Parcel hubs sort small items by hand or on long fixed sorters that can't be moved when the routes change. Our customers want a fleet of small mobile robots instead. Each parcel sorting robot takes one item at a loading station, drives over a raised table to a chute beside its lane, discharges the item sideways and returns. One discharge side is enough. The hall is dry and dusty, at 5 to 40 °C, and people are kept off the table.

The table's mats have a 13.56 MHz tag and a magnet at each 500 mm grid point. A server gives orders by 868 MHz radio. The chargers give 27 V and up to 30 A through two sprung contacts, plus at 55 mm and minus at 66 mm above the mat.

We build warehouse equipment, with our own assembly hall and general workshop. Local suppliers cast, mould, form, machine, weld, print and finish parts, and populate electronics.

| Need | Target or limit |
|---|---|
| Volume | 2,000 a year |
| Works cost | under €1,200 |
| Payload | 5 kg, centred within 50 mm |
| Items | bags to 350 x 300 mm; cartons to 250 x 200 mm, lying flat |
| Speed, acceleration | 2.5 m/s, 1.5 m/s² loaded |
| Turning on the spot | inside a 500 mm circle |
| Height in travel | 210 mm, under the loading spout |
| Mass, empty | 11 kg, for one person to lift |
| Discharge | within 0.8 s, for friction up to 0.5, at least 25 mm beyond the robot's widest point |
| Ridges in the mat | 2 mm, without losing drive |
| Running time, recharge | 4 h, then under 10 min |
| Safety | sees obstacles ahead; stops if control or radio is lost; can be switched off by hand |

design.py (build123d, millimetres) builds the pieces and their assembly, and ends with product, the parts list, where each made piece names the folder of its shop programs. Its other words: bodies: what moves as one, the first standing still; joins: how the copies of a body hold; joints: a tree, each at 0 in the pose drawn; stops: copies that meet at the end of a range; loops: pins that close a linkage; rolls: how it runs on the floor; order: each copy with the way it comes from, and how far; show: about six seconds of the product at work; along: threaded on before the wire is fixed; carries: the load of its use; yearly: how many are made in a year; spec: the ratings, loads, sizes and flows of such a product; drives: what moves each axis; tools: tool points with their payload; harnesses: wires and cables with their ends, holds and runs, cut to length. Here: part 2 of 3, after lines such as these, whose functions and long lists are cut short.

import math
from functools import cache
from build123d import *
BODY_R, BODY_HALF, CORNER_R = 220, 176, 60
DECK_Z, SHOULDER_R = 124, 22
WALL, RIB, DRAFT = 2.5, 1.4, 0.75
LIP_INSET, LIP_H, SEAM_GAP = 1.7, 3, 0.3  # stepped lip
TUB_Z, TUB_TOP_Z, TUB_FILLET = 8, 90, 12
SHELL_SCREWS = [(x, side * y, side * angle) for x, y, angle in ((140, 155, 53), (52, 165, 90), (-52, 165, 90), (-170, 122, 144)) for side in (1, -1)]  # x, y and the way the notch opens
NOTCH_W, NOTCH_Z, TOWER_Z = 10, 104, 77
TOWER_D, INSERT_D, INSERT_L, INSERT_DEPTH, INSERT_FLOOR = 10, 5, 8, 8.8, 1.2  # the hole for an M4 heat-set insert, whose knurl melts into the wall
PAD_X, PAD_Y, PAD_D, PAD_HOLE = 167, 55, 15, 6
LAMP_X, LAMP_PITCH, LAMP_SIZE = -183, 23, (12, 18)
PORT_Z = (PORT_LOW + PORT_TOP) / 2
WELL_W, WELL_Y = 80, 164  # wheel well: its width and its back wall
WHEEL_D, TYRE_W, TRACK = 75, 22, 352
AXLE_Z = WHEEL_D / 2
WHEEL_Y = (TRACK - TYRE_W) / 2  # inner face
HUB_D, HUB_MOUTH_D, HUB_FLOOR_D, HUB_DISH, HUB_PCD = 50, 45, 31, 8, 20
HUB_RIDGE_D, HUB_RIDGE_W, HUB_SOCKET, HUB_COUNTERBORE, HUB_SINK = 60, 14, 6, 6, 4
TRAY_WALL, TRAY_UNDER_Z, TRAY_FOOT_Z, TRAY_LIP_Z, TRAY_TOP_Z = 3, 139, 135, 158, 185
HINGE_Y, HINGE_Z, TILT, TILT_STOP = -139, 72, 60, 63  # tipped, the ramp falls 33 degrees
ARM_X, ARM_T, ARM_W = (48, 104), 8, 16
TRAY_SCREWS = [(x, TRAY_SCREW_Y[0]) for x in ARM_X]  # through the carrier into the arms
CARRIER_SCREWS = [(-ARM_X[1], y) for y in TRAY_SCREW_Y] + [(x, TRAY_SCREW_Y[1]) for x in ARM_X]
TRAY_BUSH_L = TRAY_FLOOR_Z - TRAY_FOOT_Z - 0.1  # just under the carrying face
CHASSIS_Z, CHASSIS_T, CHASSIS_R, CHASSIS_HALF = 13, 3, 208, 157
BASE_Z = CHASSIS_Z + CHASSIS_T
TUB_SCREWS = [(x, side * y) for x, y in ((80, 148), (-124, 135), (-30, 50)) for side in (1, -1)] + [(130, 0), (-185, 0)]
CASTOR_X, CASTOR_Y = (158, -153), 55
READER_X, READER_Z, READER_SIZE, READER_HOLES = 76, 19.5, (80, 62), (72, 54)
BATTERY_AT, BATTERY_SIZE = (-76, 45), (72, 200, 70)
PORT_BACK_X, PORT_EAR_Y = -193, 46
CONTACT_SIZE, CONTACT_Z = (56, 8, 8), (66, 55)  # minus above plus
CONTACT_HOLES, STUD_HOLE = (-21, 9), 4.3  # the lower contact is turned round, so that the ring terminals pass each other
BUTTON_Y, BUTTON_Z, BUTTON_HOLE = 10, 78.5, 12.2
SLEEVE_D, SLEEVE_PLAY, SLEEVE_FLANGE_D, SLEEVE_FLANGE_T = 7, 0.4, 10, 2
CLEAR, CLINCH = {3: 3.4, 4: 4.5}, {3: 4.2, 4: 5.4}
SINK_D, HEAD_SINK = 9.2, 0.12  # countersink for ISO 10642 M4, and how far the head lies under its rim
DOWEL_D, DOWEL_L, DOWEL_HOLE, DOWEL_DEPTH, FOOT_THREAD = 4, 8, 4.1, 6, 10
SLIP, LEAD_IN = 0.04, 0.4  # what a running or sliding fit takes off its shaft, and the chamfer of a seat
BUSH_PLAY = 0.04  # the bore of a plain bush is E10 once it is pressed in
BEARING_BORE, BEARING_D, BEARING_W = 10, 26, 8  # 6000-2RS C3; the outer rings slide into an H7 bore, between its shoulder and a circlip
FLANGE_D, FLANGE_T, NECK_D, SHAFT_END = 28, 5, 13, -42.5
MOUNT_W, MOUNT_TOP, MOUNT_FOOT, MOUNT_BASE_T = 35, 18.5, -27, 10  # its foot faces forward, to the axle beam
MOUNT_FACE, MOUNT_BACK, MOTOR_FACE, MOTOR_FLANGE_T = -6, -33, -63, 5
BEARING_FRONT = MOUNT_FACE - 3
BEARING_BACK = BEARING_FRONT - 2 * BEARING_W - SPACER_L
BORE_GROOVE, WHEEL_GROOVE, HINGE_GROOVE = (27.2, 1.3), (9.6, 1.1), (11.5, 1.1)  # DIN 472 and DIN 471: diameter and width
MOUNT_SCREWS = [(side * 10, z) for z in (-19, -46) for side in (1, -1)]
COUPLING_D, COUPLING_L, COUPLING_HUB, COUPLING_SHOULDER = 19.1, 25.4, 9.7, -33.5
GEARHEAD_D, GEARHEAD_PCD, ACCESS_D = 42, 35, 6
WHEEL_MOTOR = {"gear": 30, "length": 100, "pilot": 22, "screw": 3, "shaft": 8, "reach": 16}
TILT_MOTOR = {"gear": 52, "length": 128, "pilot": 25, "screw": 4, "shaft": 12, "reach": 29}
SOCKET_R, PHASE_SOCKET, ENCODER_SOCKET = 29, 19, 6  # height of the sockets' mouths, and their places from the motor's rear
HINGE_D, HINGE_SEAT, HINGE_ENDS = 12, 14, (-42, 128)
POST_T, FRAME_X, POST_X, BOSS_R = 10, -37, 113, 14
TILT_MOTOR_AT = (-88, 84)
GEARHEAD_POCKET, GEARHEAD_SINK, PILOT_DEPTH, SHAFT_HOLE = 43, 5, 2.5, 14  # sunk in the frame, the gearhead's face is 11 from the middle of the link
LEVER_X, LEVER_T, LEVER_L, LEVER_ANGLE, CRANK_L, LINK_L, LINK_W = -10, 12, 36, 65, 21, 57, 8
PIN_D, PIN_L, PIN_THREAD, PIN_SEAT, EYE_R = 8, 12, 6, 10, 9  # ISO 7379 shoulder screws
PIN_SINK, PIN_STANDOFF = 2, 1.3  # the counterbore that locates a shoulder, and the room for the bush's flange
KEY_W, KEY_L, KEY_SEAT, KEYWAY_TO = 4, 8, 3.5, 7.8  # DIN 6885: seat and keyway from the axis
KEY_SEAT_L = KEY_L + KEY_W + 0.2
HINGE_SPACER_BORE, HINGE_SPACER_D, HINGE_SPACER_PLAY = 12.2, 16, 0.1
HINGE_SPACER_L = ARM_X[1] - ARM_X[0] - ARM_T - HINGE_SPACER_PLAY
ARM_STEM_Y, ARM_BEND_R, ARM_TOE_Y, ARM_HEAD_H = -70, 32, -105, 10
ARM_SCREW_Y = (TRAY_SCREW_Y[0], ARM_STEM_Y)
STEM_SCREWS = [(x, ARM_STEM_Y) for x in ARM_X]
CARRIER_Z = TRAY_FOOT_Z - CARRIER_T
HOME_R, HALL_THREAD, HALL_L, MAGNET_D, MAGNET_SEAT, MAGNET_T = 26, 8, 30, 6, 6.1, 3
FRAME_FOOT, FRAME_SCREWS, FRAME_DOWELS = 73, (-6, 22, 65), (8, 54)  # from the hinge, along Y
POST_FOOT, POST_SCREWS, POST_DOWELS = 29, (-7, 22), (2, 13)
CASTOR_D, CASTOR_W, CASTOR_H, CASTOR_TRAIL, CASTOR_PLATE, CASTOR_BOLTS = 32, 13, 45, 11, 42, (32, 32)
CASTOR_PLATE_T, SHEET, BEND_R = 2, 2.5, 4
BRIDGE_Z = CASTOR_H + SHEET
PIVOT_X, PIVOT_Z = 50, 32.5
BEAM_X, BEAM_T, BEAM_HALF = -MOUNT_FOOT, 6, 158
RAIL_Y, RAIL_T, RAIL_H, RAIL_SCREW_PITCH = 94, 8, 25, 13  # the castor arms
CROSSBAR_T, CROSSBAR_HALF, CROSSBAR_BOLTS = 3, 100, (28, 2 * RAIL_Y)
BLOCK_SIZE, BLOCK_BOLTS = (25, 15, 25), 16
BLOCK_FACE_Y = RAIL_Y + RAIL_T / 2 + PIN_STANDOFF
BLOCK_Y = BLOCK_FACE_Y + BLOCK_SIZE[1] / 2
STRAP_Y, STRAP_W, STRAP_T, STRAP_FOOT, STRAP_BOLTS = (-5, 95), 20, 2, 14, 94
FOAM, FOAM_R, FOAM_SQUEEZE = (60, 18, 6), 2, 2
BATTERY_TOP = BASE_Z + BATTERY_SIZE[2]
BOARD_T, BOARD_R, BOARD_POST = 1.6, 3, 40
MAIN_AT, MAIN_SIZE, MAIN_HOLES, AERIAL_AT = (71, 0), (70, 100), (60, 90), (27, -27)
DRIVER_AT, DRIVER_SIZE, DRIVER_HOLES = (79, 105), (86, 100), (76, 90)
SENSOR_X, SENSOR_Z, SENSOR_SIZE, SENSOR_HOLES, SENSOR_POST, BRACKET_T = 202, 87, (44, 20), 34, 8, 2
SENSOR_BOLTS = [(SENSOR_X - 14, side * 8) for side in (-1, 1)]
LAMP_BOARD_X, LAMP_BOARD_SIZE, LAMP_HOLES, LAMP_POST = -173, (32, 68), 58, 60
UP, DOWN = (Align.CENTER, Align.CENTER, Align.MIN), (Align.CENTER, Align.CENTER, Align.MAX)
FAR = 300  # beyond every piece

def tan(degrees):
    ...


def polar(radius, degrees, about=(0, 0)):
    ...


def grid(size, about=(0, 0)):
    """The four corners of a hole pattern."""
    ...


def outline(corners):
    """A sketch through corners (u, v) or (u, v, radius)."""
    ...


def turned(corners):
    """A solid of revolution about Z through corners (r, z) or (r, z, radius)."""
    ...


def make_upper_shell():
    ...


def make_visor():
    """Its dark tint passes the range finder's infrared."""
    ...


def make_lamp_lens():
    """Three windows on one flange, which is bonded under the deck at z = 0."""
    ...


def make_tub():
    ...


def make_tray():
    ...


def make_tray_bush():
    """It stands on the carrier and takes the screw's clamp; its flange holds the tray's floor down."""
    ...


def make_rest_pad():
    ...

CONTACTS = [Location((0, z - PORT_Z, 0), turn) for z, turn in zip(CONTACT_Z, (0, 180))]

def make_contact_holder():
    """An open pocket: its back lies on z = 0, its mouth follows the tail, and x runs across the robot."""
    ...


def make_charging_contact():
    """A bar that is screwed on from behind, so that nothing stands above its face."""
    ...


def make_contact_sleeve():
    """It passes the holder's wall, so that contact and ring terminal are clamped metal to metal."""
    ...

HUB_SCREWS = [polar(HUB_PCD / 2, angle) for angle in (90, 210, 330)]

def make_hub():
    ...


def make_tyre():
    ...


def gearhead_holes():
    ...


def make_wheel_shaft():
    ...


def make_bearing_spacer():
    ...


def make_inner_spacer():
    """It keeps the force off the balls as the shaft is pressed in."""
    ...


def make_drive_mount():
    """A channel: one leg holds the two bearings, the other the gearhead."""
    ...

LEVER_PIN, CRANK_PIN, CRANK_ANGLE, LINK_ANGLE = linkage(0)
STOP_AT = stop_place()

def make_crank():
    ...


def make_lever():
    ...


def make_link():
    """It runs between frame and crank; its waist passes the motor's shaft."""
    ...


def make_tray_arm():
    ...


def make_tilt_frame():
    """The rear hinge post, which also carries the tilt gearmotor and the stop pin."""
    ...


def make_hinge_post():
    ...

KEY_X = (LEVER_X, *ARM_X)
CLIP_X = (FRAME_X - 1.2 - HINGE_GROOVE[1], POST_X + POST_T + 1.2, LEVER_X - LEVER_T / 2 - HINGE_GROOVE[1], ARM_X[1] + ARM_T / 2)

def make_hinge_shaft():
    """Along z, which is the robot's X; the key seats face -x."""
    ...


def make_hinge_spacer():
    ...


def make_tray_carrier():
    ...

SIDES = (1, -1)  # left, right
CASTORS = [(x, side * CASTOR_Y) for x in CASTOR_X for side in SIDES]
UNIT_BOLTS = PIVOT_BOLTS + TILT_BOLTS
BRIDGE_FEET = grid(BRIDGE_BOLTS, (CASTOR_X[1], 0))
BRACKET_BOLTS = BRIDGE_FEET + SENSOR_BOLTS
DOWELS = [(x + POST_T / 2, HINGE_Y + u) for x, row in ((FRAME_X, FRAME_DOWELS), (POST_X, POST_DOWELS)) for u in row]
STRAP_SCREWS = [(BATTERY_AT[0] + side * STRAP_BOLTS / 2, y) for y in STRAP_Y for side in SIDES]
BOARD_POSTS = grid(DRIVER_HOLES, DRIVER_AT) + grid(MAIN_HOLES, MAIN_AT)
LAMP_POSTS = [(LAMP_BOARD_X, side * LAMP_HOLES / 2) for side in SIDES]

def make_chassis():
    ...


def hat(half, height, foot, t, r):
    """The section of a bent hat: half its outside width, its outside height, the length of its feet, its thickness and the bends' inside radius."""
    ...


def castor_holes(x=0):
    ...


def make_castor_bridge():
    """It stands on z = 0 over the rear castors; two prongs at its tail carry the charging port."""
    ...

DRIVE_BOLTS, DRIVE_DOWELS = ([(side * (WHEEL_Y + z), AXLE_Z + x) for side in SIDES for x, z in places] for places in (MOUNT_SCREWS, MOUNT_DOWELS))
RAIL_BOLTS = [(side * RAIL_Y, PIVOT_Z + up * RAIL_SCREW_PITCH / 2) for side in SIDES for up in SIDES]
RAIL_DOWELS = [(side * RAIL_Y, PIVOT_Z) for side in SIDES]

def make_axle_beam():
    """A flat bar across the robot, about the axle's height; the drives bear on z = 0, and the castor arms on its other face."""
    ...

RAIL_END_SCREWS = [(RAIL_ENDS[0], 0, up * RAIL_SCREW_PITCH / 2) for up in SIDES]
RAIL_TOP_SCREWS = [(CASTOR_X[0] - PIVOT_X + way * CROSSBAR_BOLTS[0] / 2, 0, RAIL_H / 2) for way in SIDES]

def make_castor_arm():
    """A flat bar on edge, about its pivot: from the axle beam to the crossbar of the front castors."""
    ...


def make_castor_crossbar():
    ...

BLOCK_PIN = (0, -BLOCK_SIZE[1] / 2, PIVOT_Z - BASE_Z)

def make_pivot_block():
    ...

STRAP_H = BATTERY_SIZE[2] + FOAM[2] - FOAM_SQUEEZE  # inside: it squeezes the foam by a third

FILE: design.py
def make_battery_strap():
    with BuildPart() as strap:
        extrude(Plane.XZ * hat(BATTERY_SIZE[0] / 2 + 0.5 + STRAP_T, STRAP_H + STRAP_T, STRAP_FOOT, STRAP_T, STRAP_T), STRAP_W / 2, both=True)
        with GridLocations(STRAP_BOLTS, 0, 2, 1):
            Hole(CLEAR[4] / 2)
    return strap.part


def make_strap_pad():
    with BuildPart() as foam:
        with BuildSketch():
            RectangleRounded(*FOAM[:2], FOAM_R)
        extrude(amount=FOAM[2])
    return foam.part


def make_sensor_bracket():
    """Its foot lies on z = 0 and the back of its upright on x = 0."""
    middle, wide = SENSOR_Z - BASE_Z, SENSOR_HOLES / 2 + 7
    front = [(16, 0), (16, middle - 12, 3), (wide, middle - 8, 3), (wide, middle + 8, 3)]
    with BuildPart() as bracket:
        extrude(Plane.XZ * outline([(-23, 0), (BRACKET_T, 0, 2 * BRACKET_T), (BRACKET_T, FAR), (0, FAR), (0, BRACKET_T, BRACKET_T), (-23, BRACKET_T)]), FAR, both=True)
        extrude(Plane.YZ * outline(front + [(-u, *rest) for u, *rest in front[::-1]]), FAR, both=True, mode=Mode.INTERSECT)
        with Locations(*[(x - SENSOR_X, y) for x, y in SENSOR_BOLTS]):
            Hole(CLINCH[4] / 2)
        with Locations(*[Location((0, side * SENSOR_HOLES / 2, middle), (0, 90, 0)) for side in SIDES]):
            Hole(CLINCH[3] / 2)
    return bracket.part


# ---------------------------------------------------------------- circuit boards, bare


def bare_board(size, holes, pins=()):
    with BuildPart() as board:
        with BuildSketch():
            RectangleRounded(*size, BOARD_R)
            for place in holes:
                with Locations(place):
                    Circle(1.6, mode=Mode.SUBTRACT)
            for place in pins:
                with Locations(place):
                    Circle(0.5, mode=Mode.SUBTRACT)
        extrude(amount=BOARD_T)
    return board.part


def make_main_board():
    return bare_board(MAIN_SIZE, grid(MAIN_HOLES), [AERIAL_AT])


def make_driver_board():
    return bare_board(DRIVER_SIZE, grid(DRIVER_HOLES))


def make_reader_board():
    return bare_board(READER_SIZE, grid(READER_HOLES))


def make_sensor_board():
    return bare_board(SENSOR_SIZE, [(side * SENSOR_HOLES / 2, 0) for side in SIDES])


def make_lamp_board():
    return bare_board(LAMP_BOARD_SIZE, [(0, side * LAMP_HOLES / 2) for side in SIDES])


# ---------------------------------------------------------------- bought units


def gearmotor(sizes):
    """The gearhead's face lies on z = 0; motor, encoder and their two sockets lie behind it."""
    r, gear, end = GEARHEAD_D / 2, -sizes["gear"], -sizes["length"]
    pilot, bore = sizes["pilot"] / 2 - 0.02, sizes["shaft"] / 2 + 0.05
    with BuildPart() as case:
        add(turned([(0, -8), (bore, -8), (bore, 2), (pilot - 0.3, 2), (pilot, 1.7), (pilot, 0), (r, 0, 0.5), (r, gear + 0.5), (r - 0.5, gear), (r, gear - 0.5),
                    (r, end + 14, 1), (r - 2, end + 14), (r - 2, end, 2), (0, end)]))
        with Locations(*gearhead_holes()):
            Hole(sizes["screw"] / 2, 8)
        with Locations((0, SOCKET_R - 7, end + 1)):
            Box(18, 14, 25, align=UP)
        for back, plug, depth in ((PHASE_SOCKET, (12.2, 8.9), 7), (ENCODER_SOCKET, (14.2, 4.9), 4.5)):  # JST VH 3 and JST PH 6
            with Locations((0, SOCKET_R, end + back)):
                Box(plug[0], 2 * depth, plug[1], mode=Mode.SUBTRACT)
    return case.part


def output_shaft(sizes):
    r = sizes["shaft"] / 2 - 0.015
    return turned([(0, -7.9), (r, -7.9), (r, sizes["reach"] - 0.4), (r - 0.4, sizes["reach"]), (0, sizes["reach"])])


def make_wheel_gearmotor():
    return gearmotor(WHEEL_MOTOR)


def make_wheel_motor_shaft():
    return output_shaft(WHEEL_MOTOR)


def make_coupling():
    """Oldham: two slit hubs, each with its clamp screw, and a sliding disc with a hole between them."""
    bore, rim, half = WHEEL_MOTOR["shaft"] / 2, COUPLING_D / 2, COUPLING_L / 2
    disc = half - COUPLING_HUB
    upper = [(rim - 0.3, disc), (rim, disc), (rim, half), (bore + LEAD_IN, half), (bore, half - LEAD_IN)]
    with BuildPart() as coupling:
        add(turned(upper + [(r, -z) for r, z in upper[::-1]]))
        with Locations(Location((0, 0, half)), Location((0, 0, -half), (0, 180, 0))):
            with Locations((rim / 2 + 1, 0)):
                Box(rim, 0.8, 6.4, align=DOWN, mode=Mode.SUBTRACT)
            with Locations(Location((6.3, 3, -3.2), (-90, 0, 0))):
                Cylinder(2.5, rim, align=UP, mode=Mode.SUBTRACT)
                add(screw(2.5, 8, [(1.25, 0), (2.25, 0), (2.25, 2.5)], 2, 1.3))
    return coupling.part


def make_tilt_gearmotor():
    return gearmotor(TILT_MOTOR)


GEARHEAD_X = FRAME_X + GEARHEAD_SINK


def make_tilt_motor_shaft():
    with BuildPart() as shaft:
        add(output_shaft(TILT_MOTOR))
        with BuildSketch(Plane.YZ.offset(-KEY_SEAT)):
            with Locations((0, LEVER_X - GEARHEAD_X)):
                SlotOverall(KEY_SEAT_L, KEY_W, rotation=90)
        extrude(amount=-KEY_W, mode=Mode.SUBTRACT)
    return shaft.part


POWER_SOCKET, DATA_SOCKET, CHARGE_SOCKET = (-52, 128, BATTERY_TOP), (-52, 30, BATTERY_TOP), (BATTERY_AT[0] - BATTERY_SIZE[0] / 2, 18, sum(CONTACT_Z) / 2)


def make_battery():
    with BuildPart() as pack:
        Box(*BATTERY_SIZE, align=UP)
        fillet(pack.edges(), 3)
        for at, pocket in ((POWER_SOCKET, (5.6, 10.6, 12)), (DATA_SOCKET, (6.1, 10.2, 10)), (CHARGE_SOCKET, (20, 10.4, 21.4))):  # XT30, JST XH 3 and XT90
            with Locations(Vector(at) - Vector(*BATTERY_AT, BASE_Z)):
                Box(*pocket, mode=Mode.SUBTRACT)
        with Locations(Location(Vector(CHARGE_SOCKET) - Vector(*BATTERY_AT, BASE_Z), (0, 90, 0))), GridLocations(11, 0, 2, 1):  # the XT90's pins
            add(pin(4.5, 11, 1))
    return pack.part


def make_castor_plate():
    with BuildPart() as plate:
        with BuildSketch():
            RectangleRounded(CASTOR_PLATE, CASTOR_PLATE, 4)
            with Locations(*grid(CASTOR_BOLTS)):
                Circle(CLEAR[4] / 2, mode=Mode.SUBTRACT)
        extrude(amount=-CASTOR_PLATE_T)
        add(turned([(0, -CASTOR_PLATE_T), (10, -CASTOR_PLATE_T), (12, -4.5), (3, -4.5), (3, -8.6), (4.5, -8.6), (3.5, -10), (0, -10)]))  # upper race and king pin
    return plate.part


CASTOR_AXLE = Location((-CASTOR_TRAIL, 0, CASTOR_D / 2 - CASTOR_H), (90, 0, 0))


def make_castor_fork():
    axle = CASTOR_D / 2 - CASTOR_H
    with BuildPart() as fork:
        extrude(Plane.XZ * outline([(10, -7), (-13, -7), (-CASTOR_TRAIL - 5, axle - 5, 4), (-CASTOR_TRAIL + 4, axle - 5, 4), (10, -11)]), CASTOR_W / 2 + 2.5, both=True)
        with Locations((0, 0, -8.5)):
            Box(2 * CASTOR_D, CASTOR_W + 2, CASTOR_H, align=DOWN, mode=Mode.SUBTRACT)
        add(turned([(0, -4.6), (12, -4.6), (13, -7), (0, -7)]))  # lower race
        Hole(3.05)
        with Locations(CASTOR_AXLE):
            Cylinder(2, CASTOR_W + 7)
    return fork.part


def make_castor_wheel():
    """A sealed 624 ball bearing sits in each side."""
    side = CASTOR_W / 2
    half = [(2.05, side + 0.8), (3.3, side + 0.8), (3.3, side - 0.8), (6.5, side - 0.8), (6.5, side), (CASTOR_D / 2, side, 3)]
    return turned(half + [(r, -z, *rest) for r, z, *rest in half[::-1]])


PUSH_BARREL, PUSH_THREAD_L, PUSH_DEPTH = 12, 12, 18  # M12 x 0.75, and the lengths behind the panel's front
PUSH_HEAD, PUSH_HEAD_H, PUSH_CAP, PUSH_RAISE, PUSH_TRAVEL = 14, 1.5, 9, 0.3, 1.5
PUSH_TAB_PITCH, PUSH_TAB_L, PUSH_NUT, PUSH_NUT_T, PUSH_PANEL = 5, 5, 14, 3, 2


def make_push_button_body():
    """The head bears on z = 0."""
    with BuildPart() as body:
        Cylinder(PUSH_HEAD / 2, PUSH_HEAD_H, align=UP)
        chamfer(body.edges().sort_by(Axis.Z)[-1], 0.8)
        Cylinder(PUSH_BARREL / 2, PUSH_THREAD_L, align=DOWN)
        Cylinder(PUSH_BARREL / 2 - 1, PUSH_DEPTH, align=DOWN)
        with Locations((0, 0, -PUSH_DEPTH)), GridLocations(PUSH_TAB_PITCH, 0, 2, 1):
            Box(0.5, 2.2, PUSH_TAB_L, align=DOWN)
            with Locations((0, 0, 2 - PUSH_TAB_L)):
                Cylinder(0.6, 1, rotation=(0, 90, 0), mode=Mode.SUBTRACT)
        with Locations((0, 0, PUSH_HEAD_H - 2.6 - PUSH_TRAVEL)):
            Cylinder(PUSH_CAP / 2 + 0.1, 9, align=UP, mode=Mode.SUBTRACT)
    return body.part


def make_push_button_cap():
    top = PUSH_HEAD_H + PUSH_RAISE
    return turned([(0, PUSH_HEAD_H - 2.5), (PUSH_CAP / 2, PUSH_HEAD_H - 2.5), (PUSH_CAP / 2, top, 0.25), (0, top)])


def make_push_button_nut():
    with BuildPart() as nut:
        with BuildSketch(Plane.XY.offset(-PUSH_PANEL)):
            RegularPolygon(PUSH_NUT / 2, 6, major_radius=False)
            Circle(PUSH_BARREL / 2 + 0.04, mode=Mode.SUBTRACT)
        extrude(amount=-PUSH_NUT_T)
    return nut.part


HEXAGON_STANDOFF_M = 3  # thread, major diameter
HEXAGON_STANDOFF_L = 40  # length
HEXAGON_STANDOFF_AF = 5.5  # width across flats
HEXAGON_STANDOFF_DEPTH = 8  # thread depth from each end; half of L where it runs right through


def make_hexagon_standoff_standoff():
    up = (Align.CENTER, Align.CENTER, Align.MIN)
    with BuildPart() as standoff:
        Cylinder(0.59 * HEXAGON_STANDOFF_AF, HEXAGON_STANDOFF_L, align=up)
        chamfer(standoff.edges().filter_by(GeomType.CIRCLE), 0.08 * HEXAGON_STANDOFF_AF)  # turned ends, which cut the hexagon's corners
        with BuildSketch():
            RegularPolygon(HEXAGON_STANDOFF_AF / 2, 6, major_radius=False, rotation=30)
        extrude(amount=HEXAGON_STANDOFF_L, mode=Mode.INTERSECT)
        with Locations((0, 0, 0), (0, 0, HEXAGON_STANDOFF_L - HEXAGON_STANDOFF_DEPTH)):
            Cylinder(HEXAGON_STANDOFF_M / 2, HEXAGON_STANDOFF_DEPTH, align=up, mode=Mode.SUBTRACT)  # threads, at their major diameter
    return standoff.part


HARDENED_DOWEL_PIN_D = 8  # diameter, m6
HARDENED_DOWEL_PIN_L = 24  # length over all
HARDENED_DOWEL_PIN_C = 1.6  # length of the lead chamfer, 15 degrees


def make_hardened_dowel_pin_pin():
    with BuildPart() as pin:
        with Locations((0, 0, HARDENED_DOWEL_PIN_C)):
            Cylinder(HARDENED_DOWEL_PIN_D / 2, HARDENED_DOWEL_PIN_L - HARDENED_DOWEL_PIN_C, align=(Align.CENTER, Align.CENTER, Align.MIN))
        fillet(pin.edges().sort_by(Axis.Z)[-1], 0.08 * HARDENED_DOWEL_PIN_D)  # the end that is struck
        Cone(HARDENED_DOWEL_PIN_D / 2 - HARDENED_DOWEL_PIN_C * math.tan(math.radians(15)), HARDENED_DOWEL_PIN_D / 2, HARDENED_DOWEL_PIN_C, align=(Align.CENTER, Align.CENTER, Align.MIN))  # the lead
    return pin.part


def make_home_switch():
    return pin(HALL_THREAD, HALL_L, 0.5)


def make_aerial():
    """A sleeved helix that stands on z = 0, with its solder pin."""
    return turned([(0, -3), (0.45, -3), (0.45, 0), (2.75, 0), (2.75, 28, 1), (0, 28)])


def make_tie_mount():
    """The bundle runs along x, and the tie passes under the bridge."""
    with BuildPart() as mount:
        Box(13, 13, 1.2, align=UP)
        Box(8, 4, 4.2, align=UP)
        with Locations((0, 0, 1.2)):
            Box(4.5, 4, 1.8, align=UP, mode=Mode.SUBTRACT)
    return mount.part


# ---------------------------------------------------------------- standard parts


def ring(bore, outside, length):
    return turned([(bore / 2, 0), (outside / 2, 0), (outside / 2, length), (bore / 2, length)])


def pin(d, length, lead):
    return turned([(0, 0), (d / 2 - lead, 0), (d / 2, lead), (d / 2, length - lead), (d / 2 - lead, length), (0, length)])


def screw(d, length, head, key, depth):
    """The head's corners run from the shank to the top; key is the socket's size."""
    top = head[-1][1]
    with BuildPart() as solid:
        add(turned([(0, -length), (0.38 * d, -length), (d / 2, 0.12 * d - length), *head, (0, top)]))
        with BuildSketch(Plane.XY.offset(top)):
            RegularPolygon(key / 2, 6, major_radius=False)
        extrude(amount=-depth, mode=Mode.SUBTRACT)
    return solid.part


@cache
def cap_screw(length):  # ISO 4762 M3
    return screw(3, length, [(1.5, 0), (2.75, 0), (2.75, 2.7), (2.5, 3)], 2.5, 1.65)


@cache
def button_screw(d, length):  # ISO 7380
    return screw(d, length, [(d / 2, 0), (0.95 * d, 0), (0.95 * d, 0.08 * d), (0.86 * d, 0.22 * d), (0.4 * d, 0.55 * d)], d / 2 + 0.5, 0.33 * d)


@cache
def countersunk_screw(length):  # ISO 10642 M4
    return screw(4, length, [(2, -2.48), (4.48, 0)], 2.5, 1.8)


@cache
def set_screw(length):  # ISO 4026 M4
    return screw(4, length, [(2, 0)], 2, 2)


@cache
def make_shoulder_screw():  # ISO 7379 8 x 12 M6; the shoulder stands on z = 0
    r = PIN_D / 2 - 0.01
    return screw(PIN_THREAD, 11, [(3, -2.6), (2.3, -2.6), (2.3, 0), (r, 0), (r, PIN_L), (6.5, PIN_L), (6.5, PIN_L + 5), (6, PIN_L + 5.5)], 4, 3.3)


@cache
def hexagon(thread, flats, length):
    """A nut or a standoff."""
    with BuildPart() as solid:
        with BuildSketch():
            RegularPolygon(flats / 2, 6, major_radius=False)
            Circle(thread / 2, mode=Mode.SUBTRACT)
        extrude(amount=length)
    return solid.part


@cache
def make_clinch_nut():
    return turned([(2, -0.9), (CLINCH[4] / 2, -0.9), (CLINCH[4] / 2, 0), (3.95, 0), (3.95, 2), (2, 2)])


@cache
def flanged_bush(bore, length, flange):
    """The flange stands on z = 0."""
    r, seat = (bore + BUSH_PLAY) / 2, bore / 2 + 1
    return turned([(r, 1 - length), (seat - 0.45, 1 - length), (seat, 1.8 - length), (seat, 0), (flange / 2, 0), (flange / 2, 1), (r + 0.3, 1), (r, 0.7)])


@cache
def shaft_circlip(groove):  # DIN 471
    r = groove / 2
    with BuildPart() as clip:
        with BuildSketch():
            with Locations((0, 0.35)):
                Circle(r + 1.45)
            with Locations(polar(r + 1.6, -67), polar(r + 1.6, -113)):
                Circle(1.7)
                Circle(0.75, mode=Mode.SUBTRACT)
            Circle(r, mode=Mode.SUBTRACT)
            Rectangle(2.4, 2 * r, align=(Align.CENTER, Align.MAX), mode=Mode.SUBTRACT)
        extrude(amount=1)
    return clip.part


def make_bore_circlip():  # DIN 472
    r = BORE_GROOVE[0] / 2
    with BuildPart() as clip:
        with BuildSketch():
            Circle(r)
            with Locations((0, -0.55)):
                Circle(r - 2.25, mode=Mode.SUBTRACT)
            with Locations(polar(r - 2.6, -65), polar(r - 2.6, -115)):
                Circle(2.1)
                Circle(1, mode=Mode.SUBTRACT)
            Rectangle(5.3, 2 * r, align=(Align.CENTER, Align.MAX), mode=Mode.SUBTRACT)
        extrude(amount=1.2)
    return clip.part


def make_key():  # DIN 6885 B
    with BuildPart() as key:
        with BuildSketch(Plane.YZ.offset(-KEY_SEAT)):
            Rectangle(KEY_W, KEY_L)
        extrude(amount=-KEY_W)
    return key.part


# ---------------------------------------------------------------- assembly


def along_x(x, place, turn=0):
    """A frame at x and (y, z), with its z forward; its x is turned from the robot's Y toward Z."""
    return Plane((x, *place), (0, 1, 0), (1, 0, 0)).location * Rot(0, 0, turn)


def standing(places, z):
    return [Pos(x, y, z) for x, y, *_ in places]


def hanging(places, z):
    return [at * OVER for at in standing(places, z)]


OVER = Rot(180, 0, 0)
HINGE = (HINGE_Y, HINGE_Z)
HOME = (HINGE_Y + HOME_R, HINGE_Z)
HALL_X = ARM_X[1] + ARM_T / 2 + 2
LINK_X = LEVER_X - LEVER_T / 2 - PIN_STANDOFF - ARM_T / 2
BOARD_Z, LAMP_Z = BASE_Z + BOARD_POST, BRIDGE_Z + LAMP_POST
LUG_T = 1  # a ring terminal


def on_tub_wall(x, z, y, level):
    """A frame at x and z inside a drafted wall on the tub's left, which stands at y on that level."""
    return Plane((x, y - (level - z) * tan(DRAFT), z), (1, 0, 0), (0, -1, tan(DRAFT)))


# The looms pass the two ends of the battery, which lifts out between them
TIE_MOUNTS = [("Tub-1", on_tub_wall(-30, 64, WELL_Y - WALL, TUB_TOP_Z + 1)), ("Tub-1", on_tub_wall(-95, 46, BODY_HALF - LIP_INSET - SEAM_GAP - WALL, TUB_TOP_Z)),
              ("Castor bridge-1", Plane((-140, CASTOR_Y, BRIDGE_Z), (0, 1, 0))),
              ("Tilt frame-1", Plane((FRAME_X + POST_T / 2, HINGE_Y + FRAME_FOOT, 50), (1, 0, 0), (0, 1, 0))), ("Castor bridge-1", Plane((-140, -26, BRIDGE_Z), (0, 1, 0)))]

if __name__ == "__main__":
    axles = [Plane((0, side * WHEEL_Y, AXLE_Z), (-side, 0, 0), (0, side, 0)).location for side in SIDES]
    bearings = [axle * Pos(0, 0, z) for axle in axles for z in (BEARING_BACK, BEARING_FRONT - BEARING_W)]
    crank = along_x(LEVER_X, TILT_MOTOR_AT, CRANK_ANGLE)
    hubs = [along_x(x, HINGE) for x in KEY_X]
    eyes = [along_x(LEVER_X - LEVER_T / 2, place) * OVER for place in (LEVER_PIN, CRANK_PIN)]
    pivots = [Location((PIVOT_X, side * BLOCK_FACE_Y, PIVOT_Z), (90 * side, 0, 0)) for side in SIDES]
    dowels = standing(DOWELS, CHASSIS_Z) + [along_x(BEAM_X + BEAM_T / 2, place) * turn for places, turn in ((DRIVE_DOWELS, OVER), (RAIL_DOWELS, Rot())) for place in places]
    beam_bolts = [along_x(BEAM_X + BEAM_T, place) for place in DRIVE_BOLTS] + [along_x(BEAM_X, place) * OVER for place in RAIL_BOLTS]
    castors = standing(CASTORS, CASTOR_H)
    front_bolts, rear_bolts = (castor_holes(x) for x in CASTOR_X)
    port = Plane((PORT_BACK_X, 0, PORT_Z), (0, -1, 0), (-1, 0, 0)).location
    ears = [port * Pos(side * PORT_EAR_Y, 0) for side in SIDES]
    studs = [port * contact * Pos(x, 0) for contact in CONTACTS for x in CONTACT_HOLES]
    switch = port * Pos(-BUTTON_Y, BUTTON_Z - PORT_Z, WALL)
    sensor_posts = [along_x(SENSOR_X, (side * SENSOR_HOLES / 2, SENSOR_Z)) for side in SIDES]
    board_holes = standing(BOARD_POSTS, BOARD_Z) + standing(LAMP_POSTS, LAMP_Z) + [at * Pos(0, 0, SENSOR_POST) for at in sensor_posts]
    tapping_screw = turned([(0, -9.5), (0.3, -9.5), (1.45, -7.2), (1.45, 0), (2.75, 0), (2.75, 1.4), (1.8, 2.4), (0, 1.6)])

    assembly = Compound(children=[
        make_tub(),  # Tub-1
        make_upper_shell(),  # Upper shell-1
        make_visor(),  # Visor-1
        Pos(LAMP_X, 0, DECK_Z - WALL) * make_lamp_lens(),  # Lamp lens-1
        *[at * make_rest_pad() for at in standing(grid((2 * PAD_X, 2 * PAD_Y)), DECK_Z)],  # Rest pad
        *[at * ring(4, INSERT_D, -INSERT_L) for at in standing(SHELL_SCREWS, TOWER_Z)],  # Tower insert
        *[at * button_screw(4, 35) for at in standing(SHELL_SCREWS, NOTCH_Z)],  # Shell screw
        Pos(0, 0, CHASSIS_Z) * make_chassis(),  # Chassis-1
        *[at * make_clinch_nut() for at in standing(TUB_SCREWS, BASE_Z) + hanging(STRAP_SCREWS, CHASSIS_Z)],  # Chassis nut
        *[at * countersunk_screw(10) for at in hanging(TUB_SCREWS, TUB_Z + HEAD_SINK)],  # Tub screw
        *[at * button_screw(4, 10) for at in hanging(UNIT_BOLTS, CHASSIS_Z)],  # Foot screw
        *[at * pin(DOWEL_D, DOWEL_L, 0.4) for at in dowels],  # Dowel
        *[at * button_screw(4, 8) for at in hanging(BRACKET_BOLTS, CHASSIS_Z)],  # Bracket screw
        *[at * make_clinch_nut() for at in standing(BRIDGE_FEET, BASE_Z + SHEET) + standing(SENSOR_BOLTS, BASE_Z + BRACKET_T)],  # Bracket nut

        *[axle * Rot(0, 0, -90 * side) * make_drive_mount() for axle, side in zip(axles, SIDES)],  # Drive mount
        *[at * ring(15.2, BEARING_D, BEARING_W) for at in bearings],  # Bearing outer ring
        *[at * ring(BEARING_BORE, 15.1, BEARING_W) for at in bearings],  # Bearing inner ring
        *[axle * Pos(0, 0, BEARING_BACK + BEARING_W) * make_bearing_spacer() for axle in axles],  # Bearing spacer
        *[axle * Pos(0, 0, BEARING_BACK + BEARING_W) * make_inner_spacer() for axle in axles],  # Inner spacer
        *[axle * Pos(0, 0, BEARING_FRONT) * make_bore_circlip() for axle in axles],  # Bore circlip
        *[axle * make_wheel_shaft() for axle in axles],  # Wheel shaft
        *[axle * Pos(0, 0, BEARING_BACK - 1) * shaft_circlip(WHEEL_GROOVE[0]) for axle in axles],  # Wheel circlip
        *[axle * Pos(0, 0, COUPLING_SHOULDER - COUPLING_L / 2) * make_coupling() for axle in axles],  # Coupling
        *[axle * Pos(0, 0, MOTOR_FACE) * make_wheel_gearmotor() for axle in axles],  # Wheel gearmotor
        *[axle * Pos(0, 0, MOTOR_FACE) * make_wheel_motor_shaft() for axle in axles],  # Wheel motor shaft
        *[axle * at * cap_screw(10) for axle in axles for at in standing(gearhead_holes(), MOTOR_FACE + MOTOR_FLANGE_T)],  # Wheel motor screw
        *[axle * make_hub() for axle in axles],  # Hub
        *[axle * make_tyre() for axle in axles],  # Tyre
        *[axle * at * cap_screw(8) for axle in axles for at in standing(HUB_SCREWS, TYRE_W - HUB_DISH - HUB_SINK)],  # Hub screw

        along_x(FRAME_X, HINGE) * make_tilt_frame(),  # Tilt frame-1
        along_x(POST_X, HINGE) * make_hinge_post(),  # Hinge post-1
        *[at * flanged_bush(HINGE_D, 9, 20) for at in (along_x(FRAME_X, HINGE) * OVER, along_x(POST_X + POST_T, HINGE))],  # Hinge bush
        along_x(0, HINGE) * make_hinge_shaft(),  # Hinge shaft-1
        *[along_x(x + 0.05, HINGE) * shaft_circlip(HINGE_GROOVE[0]) for x in CLIP_X],  # Hinge circlip
        *[at * make_key() for at in (*hubs, crank)],  # Key
        *[at * Location((-KEY_SEAT - KEY_W - 6, 0, 0), (0, -90, 0)) * set_screw(6) for at in (*hubs, crank)],  # Key set screw
        hubs[0] * make_lever(),  # Lever-1
        *[at * make_tray_arm() for at in hubs[1:]],  # Tray arm
        *[at * Pos(0, 0, -(ARM_T + HINGE_SPACER_PLAY) / 2 - HINGE_SPACER_L) * make_hinge_spacer() for at in hubs[1:]],  # Hinge spacer
        along_x(GEARHEAD_X, TILT_MOTOR_AT, -90) * make_tilt_gearmotor(),  # Tilt gearmotor-1
        along_x(GEARHEAD_X, TILT_MOTOR_AT, CRANK_ANGLE) * make_tilt_motor_shaft(),  # Tilt motor shaft-1
        *[along_x(FRAME_X, TILT_MOTOR_AT) * at * countersunk_screw(12) for at in standing(gearhead_holes(), POST_T - HEAD_SINK)],  # Tilt motor screw
        crank * make_crank(),  # Crank-1
        along_x(LINK_X - ARM_T / 2, CRANK_PIN) * make_hardened_dowel_pin_pin(),  # Crank pin-1
        along_x(LINK_X - ARM_T / 2, LEVER_PIN, LINK_ANGLE) * make_link(),  # Link-1
        *[at * Pos(0, 0, -PIN_SINK) * make_shoulder_screw() for at in (eyes[0], *pivots)],  # Shoulder screw
        *[at * Pos(0, 0, PIN_STANDOFF) * OVER * flanged_bush(PIN_D, 7.5, 15) for at in (*eyes, *pivots)],  # Pin bush
        along_x(LINK_X + ARM_T / 2 - HARDENED_DOWEL_PIN_L, HINGE) * Pos(*STOP_AT) * make_hardened_dowel_pin_pin(),  # Stop pin-1
        along_x(ARM_X[1] + ARM_T / 2 - MAGNET_T, HOME) * pin(MAGNET_D, MAGNET_T, 0.2),  # Home magnet-1
        along_x(HALL_X, HOME) * make_home_switch(),  # Home sensor-1
        along_x(POST_X + POST_T, HOME) * hexagon(8, 13, 4),  # Home sensor nut-1
        Pos(0, 0, CARRIER_Z) * make_tray_carrier(),  # Tray carrier-1
        *[at * make_clinch_nut() for at in hanging(CARRIER_SCREWS, CARRIER_Z)],  # Carrier nut
        *[at * countersunk_screw(12) for at in standing(STEM_SCREWS, TRAY_FOOT_Z - HEAD_SINK)],  # Arm screw
        make_tray(),  # Tray-1
        *[at * make_tray_bush() for at in standing(TRAY_SCREWS + CARRIER_SCREWS, TRAY_FOOT_Z)],  # Tray bush
        *[at * countersunk_screw(20) for at in standing(TRAY_SCREWS, TRAY_FOOT_Z + TRAY_BUSH_L - HEAD_SINK)],  # Tray screw
        *[at * countersunk_screw(14) for at in standing(CARRIER_SCREWS, TRAY_FOOT_Z + TRAY_BUSH_L - HEAD_SINK)],  # Carrier screw

        Pos(CASTOR_X[1], 0, BASE_Z) * make_castor_bridge(),  # Castor bridge-1
        along_x(BEAM_X, (0, AXLE_Z)) * make_axle_beam(),  # Axle beam-1
        *[at * button_screw(4, 14) for at in beam_bolts],  # Beam screw
        *[Pos(PIVOT_X, side * RAIL_Y, PIVOT_Z) * make_castor_arm() for side in SIDES],  # Castor arm
        *[Location((PIVOT_X, side * BLOCK_Y, BASE_Z), 90 - 90 * side) * make_pivot_block() for side in SIDES],  # Pivot block
        Pos(CASTOR_X[0], 0, CASTOR_H) * make_castor_crossbar(),  # Castor crossbar-1
        *[at * button_screw(4, 10) for at in standing(grid(CROSSBAR_BOLTS, (CASTOR_X[0], 0)), CASTOR_H + CROSSBAR_T)],  # Crossbar screw
        *[at * make_castor_plate() for at in castors],  # Castor plate
        *[at * make_castor_fork() for at in castors],  # Castor fork
        *[at * CASTOR_AXLE * make_castor_wheel() for at in castors],  # Castor wheel
        *[at * button_screw(4, 8) for at in hanging(front_bolts + rear_bolts, CASTOR_H - CASTOR_PLATE_T)],  # Castor screw
        *[at * make_clinch_nut() for at in standing(front_bolts, CASTOR_H + CROSSBAR_T) + standing(rear_bolts, BRIDGE_Z)],  # Castor nut

        port * make_contact_holder(),  # Contact holder-1
        *[port * contact * Pos(0, 0, WALL) * make_charging_contact() for contact in CONTACTS],  # Charging contact
        *[at * Pos(0, 0, -SLEEVE_FLANGE_T - lug) * OVER * button_screw(4, 12) for at, lug in zip(studs, (0, LUG_T, LUG_T, 0))],  # Contact screw
        *[at * make_contact_sleeve() for at in studs],  # Contact sleeve
        *[at * Pos(0, 0, WALL) * button_screw(4, 8) for at in ears],  # Holder screw
        *[at * Pos(0, 0, -SHEET) * OVER * make_clinch_nut() for at in ears],  # Holder nut

        Pos(*BATTERY_AT, BASE_Z) * make_battery(),  # Battery-1
        *[Pos(BATTERY_AT[0], y, BASE_Z) * make_battery_strap() for y in STRAP_Y],  # Battery strap
        *[Pos(BATTERY_AT[0], y, BASE_Z + STRAP_H - FOAM[2]) * make_strap_pad() for y in STRAP_Y],  # Strap pad
        *[at * button_screw(4, 8) for at in standing(STRAP_SCREWS, BASE_Z + STRAP_T)],  # Strap screw
        *[at.location * make_tie_mount() for _, at in TIE_MOUNTS],  # Tie mount
        switch * make_push_button_body(),  # Main switch-1
        switch * make_push_button_cap(),  # Switch button-1
        switch * Pos(0, 0, PUSH_PANEL - WALL) * make_push_button_nut(),  # Switch nut-1

        Pos(*DRIVER_AT, BOARD_Z) * make_driver_board(),  # Driver board-1
        Pos(*MAIN_AT, BOARD_Z) * make_main_board(),  # Main board-1
        *[at * make_hexagon_standoff_standoff() for at in standing(BOARD_POSTS, BASE_Z)],  # Main standoff
        Pos(*MAIN_AT, BOARD_Z + BOARD_T) * Pos(*AERIAL_AT) * make_aerial(),  # Aerial-1
        Pos(LAMP_BOARD_X, 0, LAMP_Z) * make_lamp_board(),  # Lamp board-1
        *[at * hexagon(3, 5.5, LAMP_POST) for at in standing(LAMP_POSTS, BRIDGE_Z)],  # Lamp standoff
        *[at * button_screw(3, 8) for at in hanging(BOARD_POSTS, CHASSIS_Z) + hanging(LAMP_POSTS, CASTOR_H)],  # Standoff screw
        Pos(SENSOR_X, 0, BASE_Z) * make_sensor_bracket(),  # Sensor bracket-1
        *[at * ring(3, CLINCH[3], SENSOR_POST) for at in sensor_posts],  # Sensor standoff
        along_x(SENSOR_X + SENSOR_POST, (0, SENSOR_Z)) * make_sensor_board(),  # Sensor board-1
        *[at * Pos(0, 0, BOARD_T) * button_screw(3, 6) for at in board_holes],  # Board screw
        Pos(READER_X, 0, READER_Z) * make_reader_board(),  # Reader board-1
        *[at * tapping_screw for at in standing(grid(READER_HOLES, (READER_X, 0)), READER_Z + BOARD_T)],  # Reader screw
    ])


# ---------------------------------------------------------------- product

ABOVE, BELOW, FRONT, REAR, LEFT, RIGHT = [0, 0, 1], [0, 0, -1], [1, 0, 0], [-1, 0, 0], [0, 1, 0], [0, -1, 0]
YELLOW, BLACK = "#f7b500 plastic", "#1c1c1e plastic"
WHEEL_UNIT = "brushless planetary gear motor 42 mm, 24 V 50 W, 5:1, 640 rpm, magnetic encoder"
TILT_UNIT = "brushless planetary gear motor 42 mm, 24 V 60 W, 51:1, 59 rpm, magnetic encoder"
CASTOR_UNIT = "swivel castor for driverless vehicles, top plate 42 x 42, 32 x 13 polyurethane on two sealed ball races, 20 kg, 3 m/s"
SWITCH_UNIT = "panel push button 12 mm, latching, flush, 2 A"


def copies(piece, first, last=None):
    return [f"{piece}-{n}" for n in range(first, (last or first) + 1)]


def share(piece, count, k):
    """The copies that belong to the k-th of several like units."""
    return copies(piece, count * (k - 1) + 1, count * k)


def made(name, material, finish, threads=()):
    return {name: {"folder": name.lower().replace(" ", "_"), "material": material, "finish": finish, **({"threads": list(threads)} if threads else {})}}


def bought(what, material, finish, grams, **more):
    return {"bought": what, "material": material, "finish": finish, "grams": grams, **more}


def thread(d, start, way, length, male=False):
    pitch = {3: 0.5, 4: 0.7, 6: 1, 8: 1, 12: 0.75}[d]
    return {"male": male, "d": d, "pitch": pitch, "from": list(start), "to": [s + w * length for s, w in zip(start, way)]}


def put(what, way=None, travel=30):
    return {"put": [what] if isinstance(what, str) else what, **({"from": way, "travel": travel} if way else {})}


def joined(pieces, to, how):
    return [[piece, to, how] for piece in pieces]


def hinge(name, on, moves, at, axis, **more):
    return {"name": name, "type": "hinge", "on": on, "moves": moves, "at": list(at), "axis": axis, **more}


SET_THREAD = thread(4, (-BOSS_R, 0, 0), FRONT, BOSS_R - KEYWAY_TO)
PIECES = {
    **made("Tub", "PC-ABS", BLACK),
    **made("Upper shell", "PC-ABS", YELLOW),
    **made("Tray", "PC-ABS", YELLOW),
    **made("Visor", "PC", "#141416 plastic"),
    **made("Lamp lens", "PC", "#5a1410 plastic"),
    **made("Contact holder", "PBT-GF30 V0", BLACK),
    **made("Charging contact", "brass C360", "nickel", [thread(4, (x, 0, 0), ABOVE, CONTACT_SIZE[2]) for x in CONTACT_HOLES]),
    **made("Contact sleeve", "brass C360", "nickel"),
    **made("Hub", "aluminium 6061-T6", "aluminium"),
    **made("Tyre", "TPU", "black rubber"),
    **made("Chassis", "aluminium 6061-T6", "aluminium"),
    **made("Drive mount", "aluminium 6061-T6", "aluminium", [thread(4, (x, MOUNT_FOOT, z), LEFT, FOOT_THREAD) for x, z in MOUNT_SCREWS]),
    **made("Wheel shaft", "steel C45", "blackened steel", [thread(3, (x, y, HUB_SOCKET), BELOW, FLANGE_T) for x, y in HUB_SCREWS]),
    **made("Bearing spacer", "aluminium 6061-T6", "aluminium"),
    **made("Inner spacer", "free-cutting steel 11SMnPb30", "blackened steel"),
    **made("Tilt frame", "aluminium 6061-T6", "aluminium", [thread(4, (u, BASE_Z - HINGE_Z, POST_T / 2), LEFT, FOOT_THREAD) for u in FRAME_SCREWS]),
    **made("Hinge post", "aluminium 6061-T6", "aluminium", [thread(4, (u, BASE_Z - HINGE_Z, POST_T / 2), LEFT, FOOT_THREAD) for u in POST_SCREWS] + [thread(8, (HOME_R, 0, 0), ABOVE, POST_T)]),
    **made("Hinge shaft", "steel C45", "blackened steel"),
    **made("Hinge spacer", "aluminium 6061-T6", "aluminium"),
    **made("Crank", "structural steel S355", "zinc steel", [SET_THREAD]),
    **made("Lever", "structural steel S355", "zinc steel", [SET_THREAD, thread(PIN_THREAD, (*polar(LEVER_L, LEVER_ANGLE), LEVER_T / 2), BELOW, LEVER_T - PIN_SINK)]),
    **made("Link", "structural steel S355", "zinc steel"),
    **made("Tray arm", "structural steel S355", "zinc steel", [SET_THREAD] + [thread(4, (y - HINGE_Y, CARRIER_Z - HINGE_Z, 0), RIGHT, ARM_HEAD_H) for y in ARM_SCREW_Y]),
    **made("Tray carrier", "aluminium 5052-H32", "aluminium"),
    **made("Tray bush", "free-cutting steel 11SMnPb30", "zinc steel"),
    **made("Castor bridge", "structural steel S355", "zinc steel"),
    **made("Axle beam", "aluminium 6061-T6", "aluminium"),
    **made("Castor arm", "aluminium 6061-T6", "aluminium", [thread(4, at, way, FOOT_THREAD) for places, way in ((RAIL_END_SCREWS, FRONT), (RAIL_TOP_SCREWS, BELOW)) for at in places]),
    **made("Castor crossbar", "aluminium 5052-H32", "aluminium"),
    **made("Pivot block", "steel C45", "blackened steel", [thread(PIN_THREAD, (0, -BLOCK_PIN[1], BLOCK_PIN[2]), RIGHT, BLOCK_SIZE[1] - PIN_SINK),
                                                         *[thread(4, (side * BLOCK_BOLTS / 2, 0, 0), ABOVE, FOOT_THREAD) for side in SIDES]]),
    **made("Battery strap", "aluminium 5052-H32", "aluminium"),
    **made("Strap pad", "foam", "black foam"),
    **made("Sensor bracket", "aluminium 5052-H32", "aluminium"),
    **made("Driver board", "FR4", "green"),
    **made("Main board", "FR4", "green"),
    **made("Reader board", "FR4", "green"),
    **made("Sensor board", "FR4", "green"),
    **made("Lamp board", "FR4", "green"),
    "Wheel gearmotor": bought(WHEEL_UNIT, "steel and aluminium", "dark grey paint", 520, threads=[thread(3, (x, y, 0), BELOW, 8) for x, y in gearhead_holes()]),
    "Wheel motor shaft": bought(WHEEL_UNIT, "steel C45", "steel", 10),
    "Coupling": bought("clamp-type Oldham coupling 19.1 x 25.4, bores 8 and 8, acetal disc with a centre hole, 2.25 N m", "aluminium", "black anodised aluminium", 16),
    "Tilt gearmotor": bought(TILT_UNIT, "steel and aluminium", "dark grey paint", 780, threads=[thread(4, (x, y, 0), BELOW, 8) for x, y in gearhead_holes()]),
    "Tilt motor shaft": bought(TILT_UNIT, "steel C45", "steel", 27),
    "Battery": bought("lithium titanate battery pack 10S, 24 V 2.9 Ah, with management board (protection, balancing, thermistor, charge switch), 35 A charge fuse and 10 A output fuse", "cells in an ABS case", "#2455a4 plastic", 1600),
    "Castor plate": bought(CASTOR_UNIT, "zinc steel", "zinc steel", 34),
    "Castor fork": bought(CASTOR_UNIT, "zinc steel", "zinc steel", 24),
    "Castor wheel": bought(CASTOR_UNIT, "polyurethane on nylon", "grey plastic", 16),
    "Main switch": bought(SWITCH_UNIT, "stainless steel 304", "stainless steel", 5, threads=[thread(PUSH_BARREL, (0, 0, 0), BELOW, PUSH_THREAD_L, male=True)]),
    "Switch button": bought(SWITCH_UNIT, "stainless steel 304", "stainless steel", 0.8),
    "Switch nut": bought(SWITCH_UNIT, "nickel brass", "nickel", 1.1, threads=[thread(PUSH_BARREL, (0, 0, -PUSH_PANEL), BELOW, PUSH_NUT_T)]),
    "Home sensor": bought("Hall proximity sensor M8 x 1 x 30, 5 to 24 V, NPN, with lead", "brass", "nickel", 12, threads=[thread(8, (0, 0, 0), ABOVE, HALL_L, male=True)]),
    "Aerial": bought("helical aerial 868 MHz, 5.5 x 28, solder pin", "copper in a sleeve", "black plastic", 1.5),
    "Rest pad": bought("push-in rubber bumper 15 x 15 for a 6 mm hole", "rubber", "black rubber", 3.2),
    "Tie mount": bought("self-adhesive cable tie mount 13 x 13", "pa66", "white plastic", 0.4),
    "Hinge bush": bought("flanged plain bush 12 x 14 x 9, flange 20, plastic", "filled pa6 with solid lubricant", "dark grey plastic", 0.77),
    "Pin bush": bought("flanged plain bush 8 x 10 x 7.5, flange 15, plastic", "filled pa6 with solid lubricant", "dark grey plastic", 0.45),
    "Shoulder screw": bought("shoulder screw 8 x 12, M6, ISO 7379, 12.9", "alloy steel 12.9", "blackened steel", 11.9, threads=[thread(PIN_THREAD, (0, 0, -2.6), BELOW, 8.4, male=True)]),
    **{name: bought("hardened dowel pin 8 m6 x 24, steel, ISO 8734", "hardened steel, 60 HRC", "ground steel", 9.47) for name in ("Stop pin", "Crank pin")},
    "Key": bought("parallel key DIN6885 B 4 x 4 x 8, steel C45", "steel C45", "bright steel", 1),
    "Bore circlip": bought("bore circlip DIN 472 26 x 1.2, groove 27.2 x 1.3", "spring steel", "blackened spring steel", 1.6, flexible=True),
    "Wheel circlip": bought("shaft circlip DIN 471 10 x 1, groove 9.6 x 1.1", "spring steel", "blackened spring steel", 0.43, flexible=True),
    "Hinge circlip": bought("shaft circlip DIN 471 12 x 1, groove 11.5 x 1.1", "spring steel", "blackened spring steel", 0.5, flexible=True),
    "Main standoff": bought("hexagon standoff M3 x 40, female-female, 5.5 across flats, brass", "brass", "brass", 8.16,
                            threads=[thread(3, (0, 0, z), way, HEXAGON_STANDOFF_DEPTH) for z, way in ((0, ABOVE), (BOARD_POST, BELOW))]),
    "Lamp standoff": bought("hexagon standoff M3 x 60, female-female, 5.5 across flats, brass", "brass", "brass", 10, threads=[thread(3, (0, 0, 0), ABOVE, LAMP_POST)]),
    "Hub screw": {"bought": "ISO4762 M3x8", "finish": "blackened steel"},
    "Shell screw": {"bought": "ISO7380 M4x35", "finish": "blackened steel"},
    **{name: {"bought": standard} for standard, names in {
        "BEARING 6000": ("Bearing outer ring", "Bearing inner ring"),
        "CLINCH M4": ("Chassis nut", "Bracket nut", "Castor nut", "Holder nut", "Carrier nut"),
        "STANDOFF M3x8": ("Sensor standoff",), "INSERT M4x8": ("Tower insert",),
        "ISO7380 M3x6": ("Board screw",), "ISO7380 M3x8": ("Standoff screw",),
        "ISO7380 M4x8": ("Bracket screw", "Castor screw", "Holder screw", "Strap screw"), "ISO7380 M4x10": ("Foot screw", "Crossbar screw"),
        "ISO7380 M4x12": ("Contact screw",), "ISO7380 M4x14": ("Beam screw",), "ISO4762 M3x10": ("Wheel motor screw",),
        "ISO10642 M4x10": ("Tub screw",), "ISO10642 M4x12": ("Tilt motor screw", "Arm screw"), "ISO10642 M4x14": ("Carrier screw",), "ISO10642 M4x20": ("Tray screw",),
        "ISO4026 M4x6": ("Key set screw",), "TAPPING 2.9x9.5": ("Reader screw",),
        "ISO4035 M8x1": ("Home sensor nut",), "ISO2338 4x8": ("Dowel",), "MAGNET 6x3": ("Home magnet",),
    }.items() for name in names},
}


def wheel_body(k):
    singles = ("Hub", "Tyre", "Wheel shaft", "Inner spacer", "Wheel circlip", "Coupling", "Wheel motor shaft")
    return [f"{piece}-{k}" for piece in singles] + share("Hub screw", 3, k) + share("Bearing inner ring", 2, k)


def bogie_body():
    counts = {"Axle beam": 1, "Beam screw": 12, "Castor arm": 2, "Castor crossbar": 1, "Crossbar screw": 4, "Castor plate": 2, "Castor screw": 8, "Castor nut": 8,
              "Drive mount": 2, "Bearing outer ring": 4, "Bearing spacer": 2, "Bore circlip": 2, "Wheel gearmotor": 2, "Wheel motor screw": 8}
    return [copy for piece, count in counts.items() for copy in copies(piece, 1, count)] + copies("Dowel", 5, 10) + copies("Pin bush", 3, 4)


def bearing(n):
    return [f"Bearing outer ring-{n}", f"Bearing inner ring-{n}"]


def drive_group(name, k, outward, inward):
    return {"group": name, "steps": [
        put(f"Drive mount-{k}"), put(share("Dowel", 2, k + 2), FRONT), put(bearing(2 * k - 1), outward), put([f"Bearing spacer-{k}", f"Inner spacer-{k}"], outward), put(bearing(2 * k), outward),
        put(f"Bore circlip-{k}", outward), put(f"Wheel shaft-{k}", outward, 45), put(f"Wheel circlip-{k}", inward, 35), put(f"Coupling-{k}", inward),
        put([f"Wheel gearmotor-{k}", f"Wheel motor shaft-{k}"], inward), put(share("Wheel motor screw", 4, k), outward, 80)]}


def arm_group(name, k, outward, inward):
    return {"group": name, "steps": [
        put(f"Castor arm-{k}"), put(f"Dowel-{k + 8}", REAR), put(f"Pin bush-{k + 2}", outward), put(f"Pivot block-{k}", outward), put(f"Shoulder screw-{k + 1}", inward)]}


def castor_steps(k):
    """The k-th pair of castors goes under its crossbar or bridge."""
    units = [put([f"Castor {part}-{n}" for part in ("plate", "fork", "wheel")], BELOW, 40) for n in (2 * k - 1, 2 * k)]
    return [put(share("Castor nut", 8, k), ABOVE), *units, put(share("Castor screw", 8, k), BELOW, 60)]


# Set screws, shoulder screws and the screws of hubs, gearheads, feet and bogie go in with medium threadlocker. It would craze PC-ABS, so the screws of tub, shell and tray go in dry.
ORDER = [
    drive_group("left drive", 1, LEFT, RIGHT),
    drive_group("right drive", 2, RIGHT, LEFT),
    # Each tyre is moulded round its hub, not pushed on
    {"group": "left wheel", "steps": [put("Hub-1"), put("Tyre-1", LEFT)]},
    {"group": "right wheel", "steps": [put("Hub-2"), put("Tyre-2", RIGHT)]},
    {"group": "charging port", "steps": [
        put("Contact holder-1"), put(["Main switch-1", "Switch button-1"], REAR, 50), put("Switch nut-1", FRONT),
        put(copies("Contact sleeve", 1, 4), FRONT), put(copies("Charging contact", 1, 2), REAR), put(copies("Contact screw", 1, 4), FRONT, 40)]},
    {"group": "rear castors", "steps": [
        put("Castor bridge-1"), put(copies("Bracket nut", 1, 4), ABOVE, 40), put(copies("Holder nut", 1, 2), FRONT), *castor_steps(2), put(["Tie mount-3", "Tie mount-5"], ABOVE),
        put("@charging port", REAR), put(copies("Holder screw", 1, 2), REAR, 40), put(copies("Lamp standoff", 1, 2), ABOVE, 50), put(copies("Standoff screw", 9, 10), BELOW, 60)]},
    {"group": "front castors", "steps": [put("Castor crossbar-1"), *castor_steps(1)]},
    arm_group("left arm", 1, LEFT, RIGHT),
    arm_group("right arm", 2, RIGHT, LEFT),
    {"group": "bogie", "steps": [
        put("Axle beam-1"), put("@left arm", FRONT), put("@right arm", FRONT), put(copies("Beam screw", 9, 12), REAR),
        put("@left drive", REAR), put("@right drive", REAR), put(copies("Beam screw", 1, 8), FRONT, 50), put("@front castors", ABOVE, 60), put(copies("Crossbar screw", 1, 4), ABOVE)]},
    {"group": "link", "steps": [put("Link-1"), put(copies("Pin bush", 1, 2), FRONT)]},
    {"group": "crank", "steps": [put("Crank-1"), put("Crank pin-1", FRONT), put("@link", REAR)]},
    {"group": "tilt shaft", "steps": [
        put("Hinge shaft-1"), put("Hinge circlip-3", REAR), put("Key-1", RIGHT), put("Lever-1", FRONT, 150), put("Hinge spacer-1", FRONT, 140),
        put("Key-2", RIGHT), put("Tray arm-1", FRONT, 100), put("Hinge spacer-2", FRONT, 90), put("Key-3", RIGHT), put("Tray arm-2", FRONT, 40), put("Hinge circlip-4", FRONT),
        put(copies("Key set screw", 1, 3), RIGHT), put("Home magnet-1", FRONT)]},
    {"group": "front post", "steps": [put("Hinge post-1"), put(copies("Dowel", 3, 4), BELOW), put("Hinge bush-2", FRONT), put("Home sensor-1", FRONT), put("Home sensor nut-1", FRONT)]},
    {"group": "tilt unit", "steps": [
        put("Tilt frame-1"), put(copies("Dowel", 1, 2), BELOW), put("Stop pin-1", FRONT), put("Hinge bush-1", REAR),
        put(["Tilt gearmotor-1", "Tilt motor shaft-1"], REAR, 40), put(copies("Tilt motor screw", 1, 4), FRONT),
        put("Key-4", [0, *polar(-1, CRANK_ANGLE)]), put("@crank", FRONT), put("Key set screw-4", [0, *polar(-1, CRANK_ANGLE)]),
        put("@tilt shaft", FRONT), put("Hinge circlip-1", REAR), put("@front post", FRONT), put("Hinge circlip-2", FRONT), put("Shoulder screw-1", REAR), put("Tie mount-4", LEFT)]},
    {"group": "front sensor", "steps": [put("Sensor bracket-1"), put(copies("Bracket nut", 5, 6), ABOVE), put(copies("Sensor standoff", 1, 2), REAR), put("Sensor board-1", FRONT), put(copies("Board screw", 11, 12), FRONT)]},
    {"group": "chassis", "steps": [
        put("Chassis-1"), put(copies("Chassis nut", 1, 8), ABOVE), put(copies("Chassis nut", 9, 12), BELOW), put("@bogie", ABOVE, 70), put(copies("Foot screw", 1, 4), BELOW),
        put("@rear castors", ABOVE, 70), put("@front sensor", FRONT, 40), put(copies("Bracket screw", 1, 6), BELOW),
        put(copies("Main standoff", 1, 8), ABOVE, 60), put(copies("Standoff screw", 1, 8), BELOW), put("@tilt unit", ABOVE, 100), put(copies("Foot screw", 5, 9), BELOW)]},
    *[{"group": f"strap {k}", "steps": [put(f"Battery strap-{k}"), put(f"Strap pad-{k}", BELOW, 80)]} for k in (1, 2)],
    {"group": "main board", "steps": [put("Main board-1"), put("Aerial-1", ABOVE)]},
    {"group": "shell", "steps": [put("Upper shell-1"), {"put": ["Visor-1"], "path": [[-10, 0, 0], [0, 0, -80]]}, put("Lamp lens-1", BELOW, 90), put(copies("Rest pad", 1, 4), ABOVE)]},
    {"group": "carrier", "steps": [put("Tray carrier-1"), put(copies("Carrier nut", 1, 4), BELOW)]},
    put("Tub-1"), put(copies("Tower insert", 1, 8), ABOVE), put(copies("Tie mount", 1, 2), RIGHT),
    put("Reader board-1", ABOVE, 80), put(copies("Reader screw", 1, 4), ABOVE, 80),
    put("@chassis", ABOVE, 100), put(copies("Tub screw", 1, 8), BELOW),
    put("@left wheel", LEFT), put(share("Hub screw", 3, 1), LEFT), put("@right wheel", RIGHT), put(share("Hub screw", 3, 2), RIGHT),
    put("Driver board-1", ABOVE, 120), put(copies("Board screw", 1, 4), ABOVE, 120),
    put("@main board", ABOVE, 90), put(copies("Board screw", 5, 8), ABOVE, 90),
    put("Battery-1", ABOVE, 120), put("@strap 1", ABOVE, 120), put("@strap 2", ABOVE, 120), put(copies("Strap screw", 1, 4), ABOVE, 120),
    put("Lamp board-1", ABOVE), put(copies("Board screw", 9, 10), ABOVE),
    put("@shell", ABOVE, 100), put(copies("Shell screw", 1, 8), ABOVE, 60),
    put("@carrier", ABOVE), put(copies("Arm screw", 1, 2), ABOVE),
    put("Tray-1", ABOVE), put(copies("Tray bush", 1, 6), ABOVE, 70), put(copies("Tray screw", 1, 2) + copies("Carrier screw", 1, 4), ABOVE, 70),
]

# Sockets, from pin 1 on; the motors are left, right and tilt
MOTORS = "LRT"
LAST_BOARD = "Board screw-10"  # the leads are laid once all boards are in
RIBBON_PINS = ["+5V", "GND", *[f"{m}_AMPS" for m in MOTORS], "VOLTS", "ALIVE", "GND", *[f"{m}_{line}" for m in "TLR" for line in ("EN", "PWM3", "PWM2", "PWM1")]]
READER_PINS = ["+3V3", "GND", "TAG_SCK", "TAG_MISO", "TAG_MOSI", "TAG_SELECT", "TAG_RESET", "LANE_SELECT"]
SENSOR_PINS = ["+3V3", "GND", "SCL", "SDA", "FRONT"]
LAMP_PINS = ["RUN", "CHARGE", "FAULT", "GND"]
BATTERY_PINS = ["SCL", "GND", "SDA"]
HOME_PINS = ["+5V", "GND", "HOME"]


def phase_pins(m):
    return [f"{m}_{phase}" for phase in "UVW"]


def encoder_pins(m):
    return ["+5V", "GND", *[f"{m}_{line}" for line in ("A", "B", "Z", "ANGLE")]]


def plug(board, ref, **more):
    return {"board": f"{board} board-1", "ref": ref, **more}


def socket(on, by, at, out, row, **more):
    return {"on": on, "by": by, "at": list(at), "out": out, "row": row, **more}


def wheel_socket(k, by, back):
    y = SIDES[k - 1] * (WHEEL_Y + MOTOR_FACE - WHEEL_MOTOR["length"] + back)
    return socket(f"Wheel gearmotor-{k}", by, (0, y, AXLE_Z + SOCKET_R), ABOVE, FRONT)
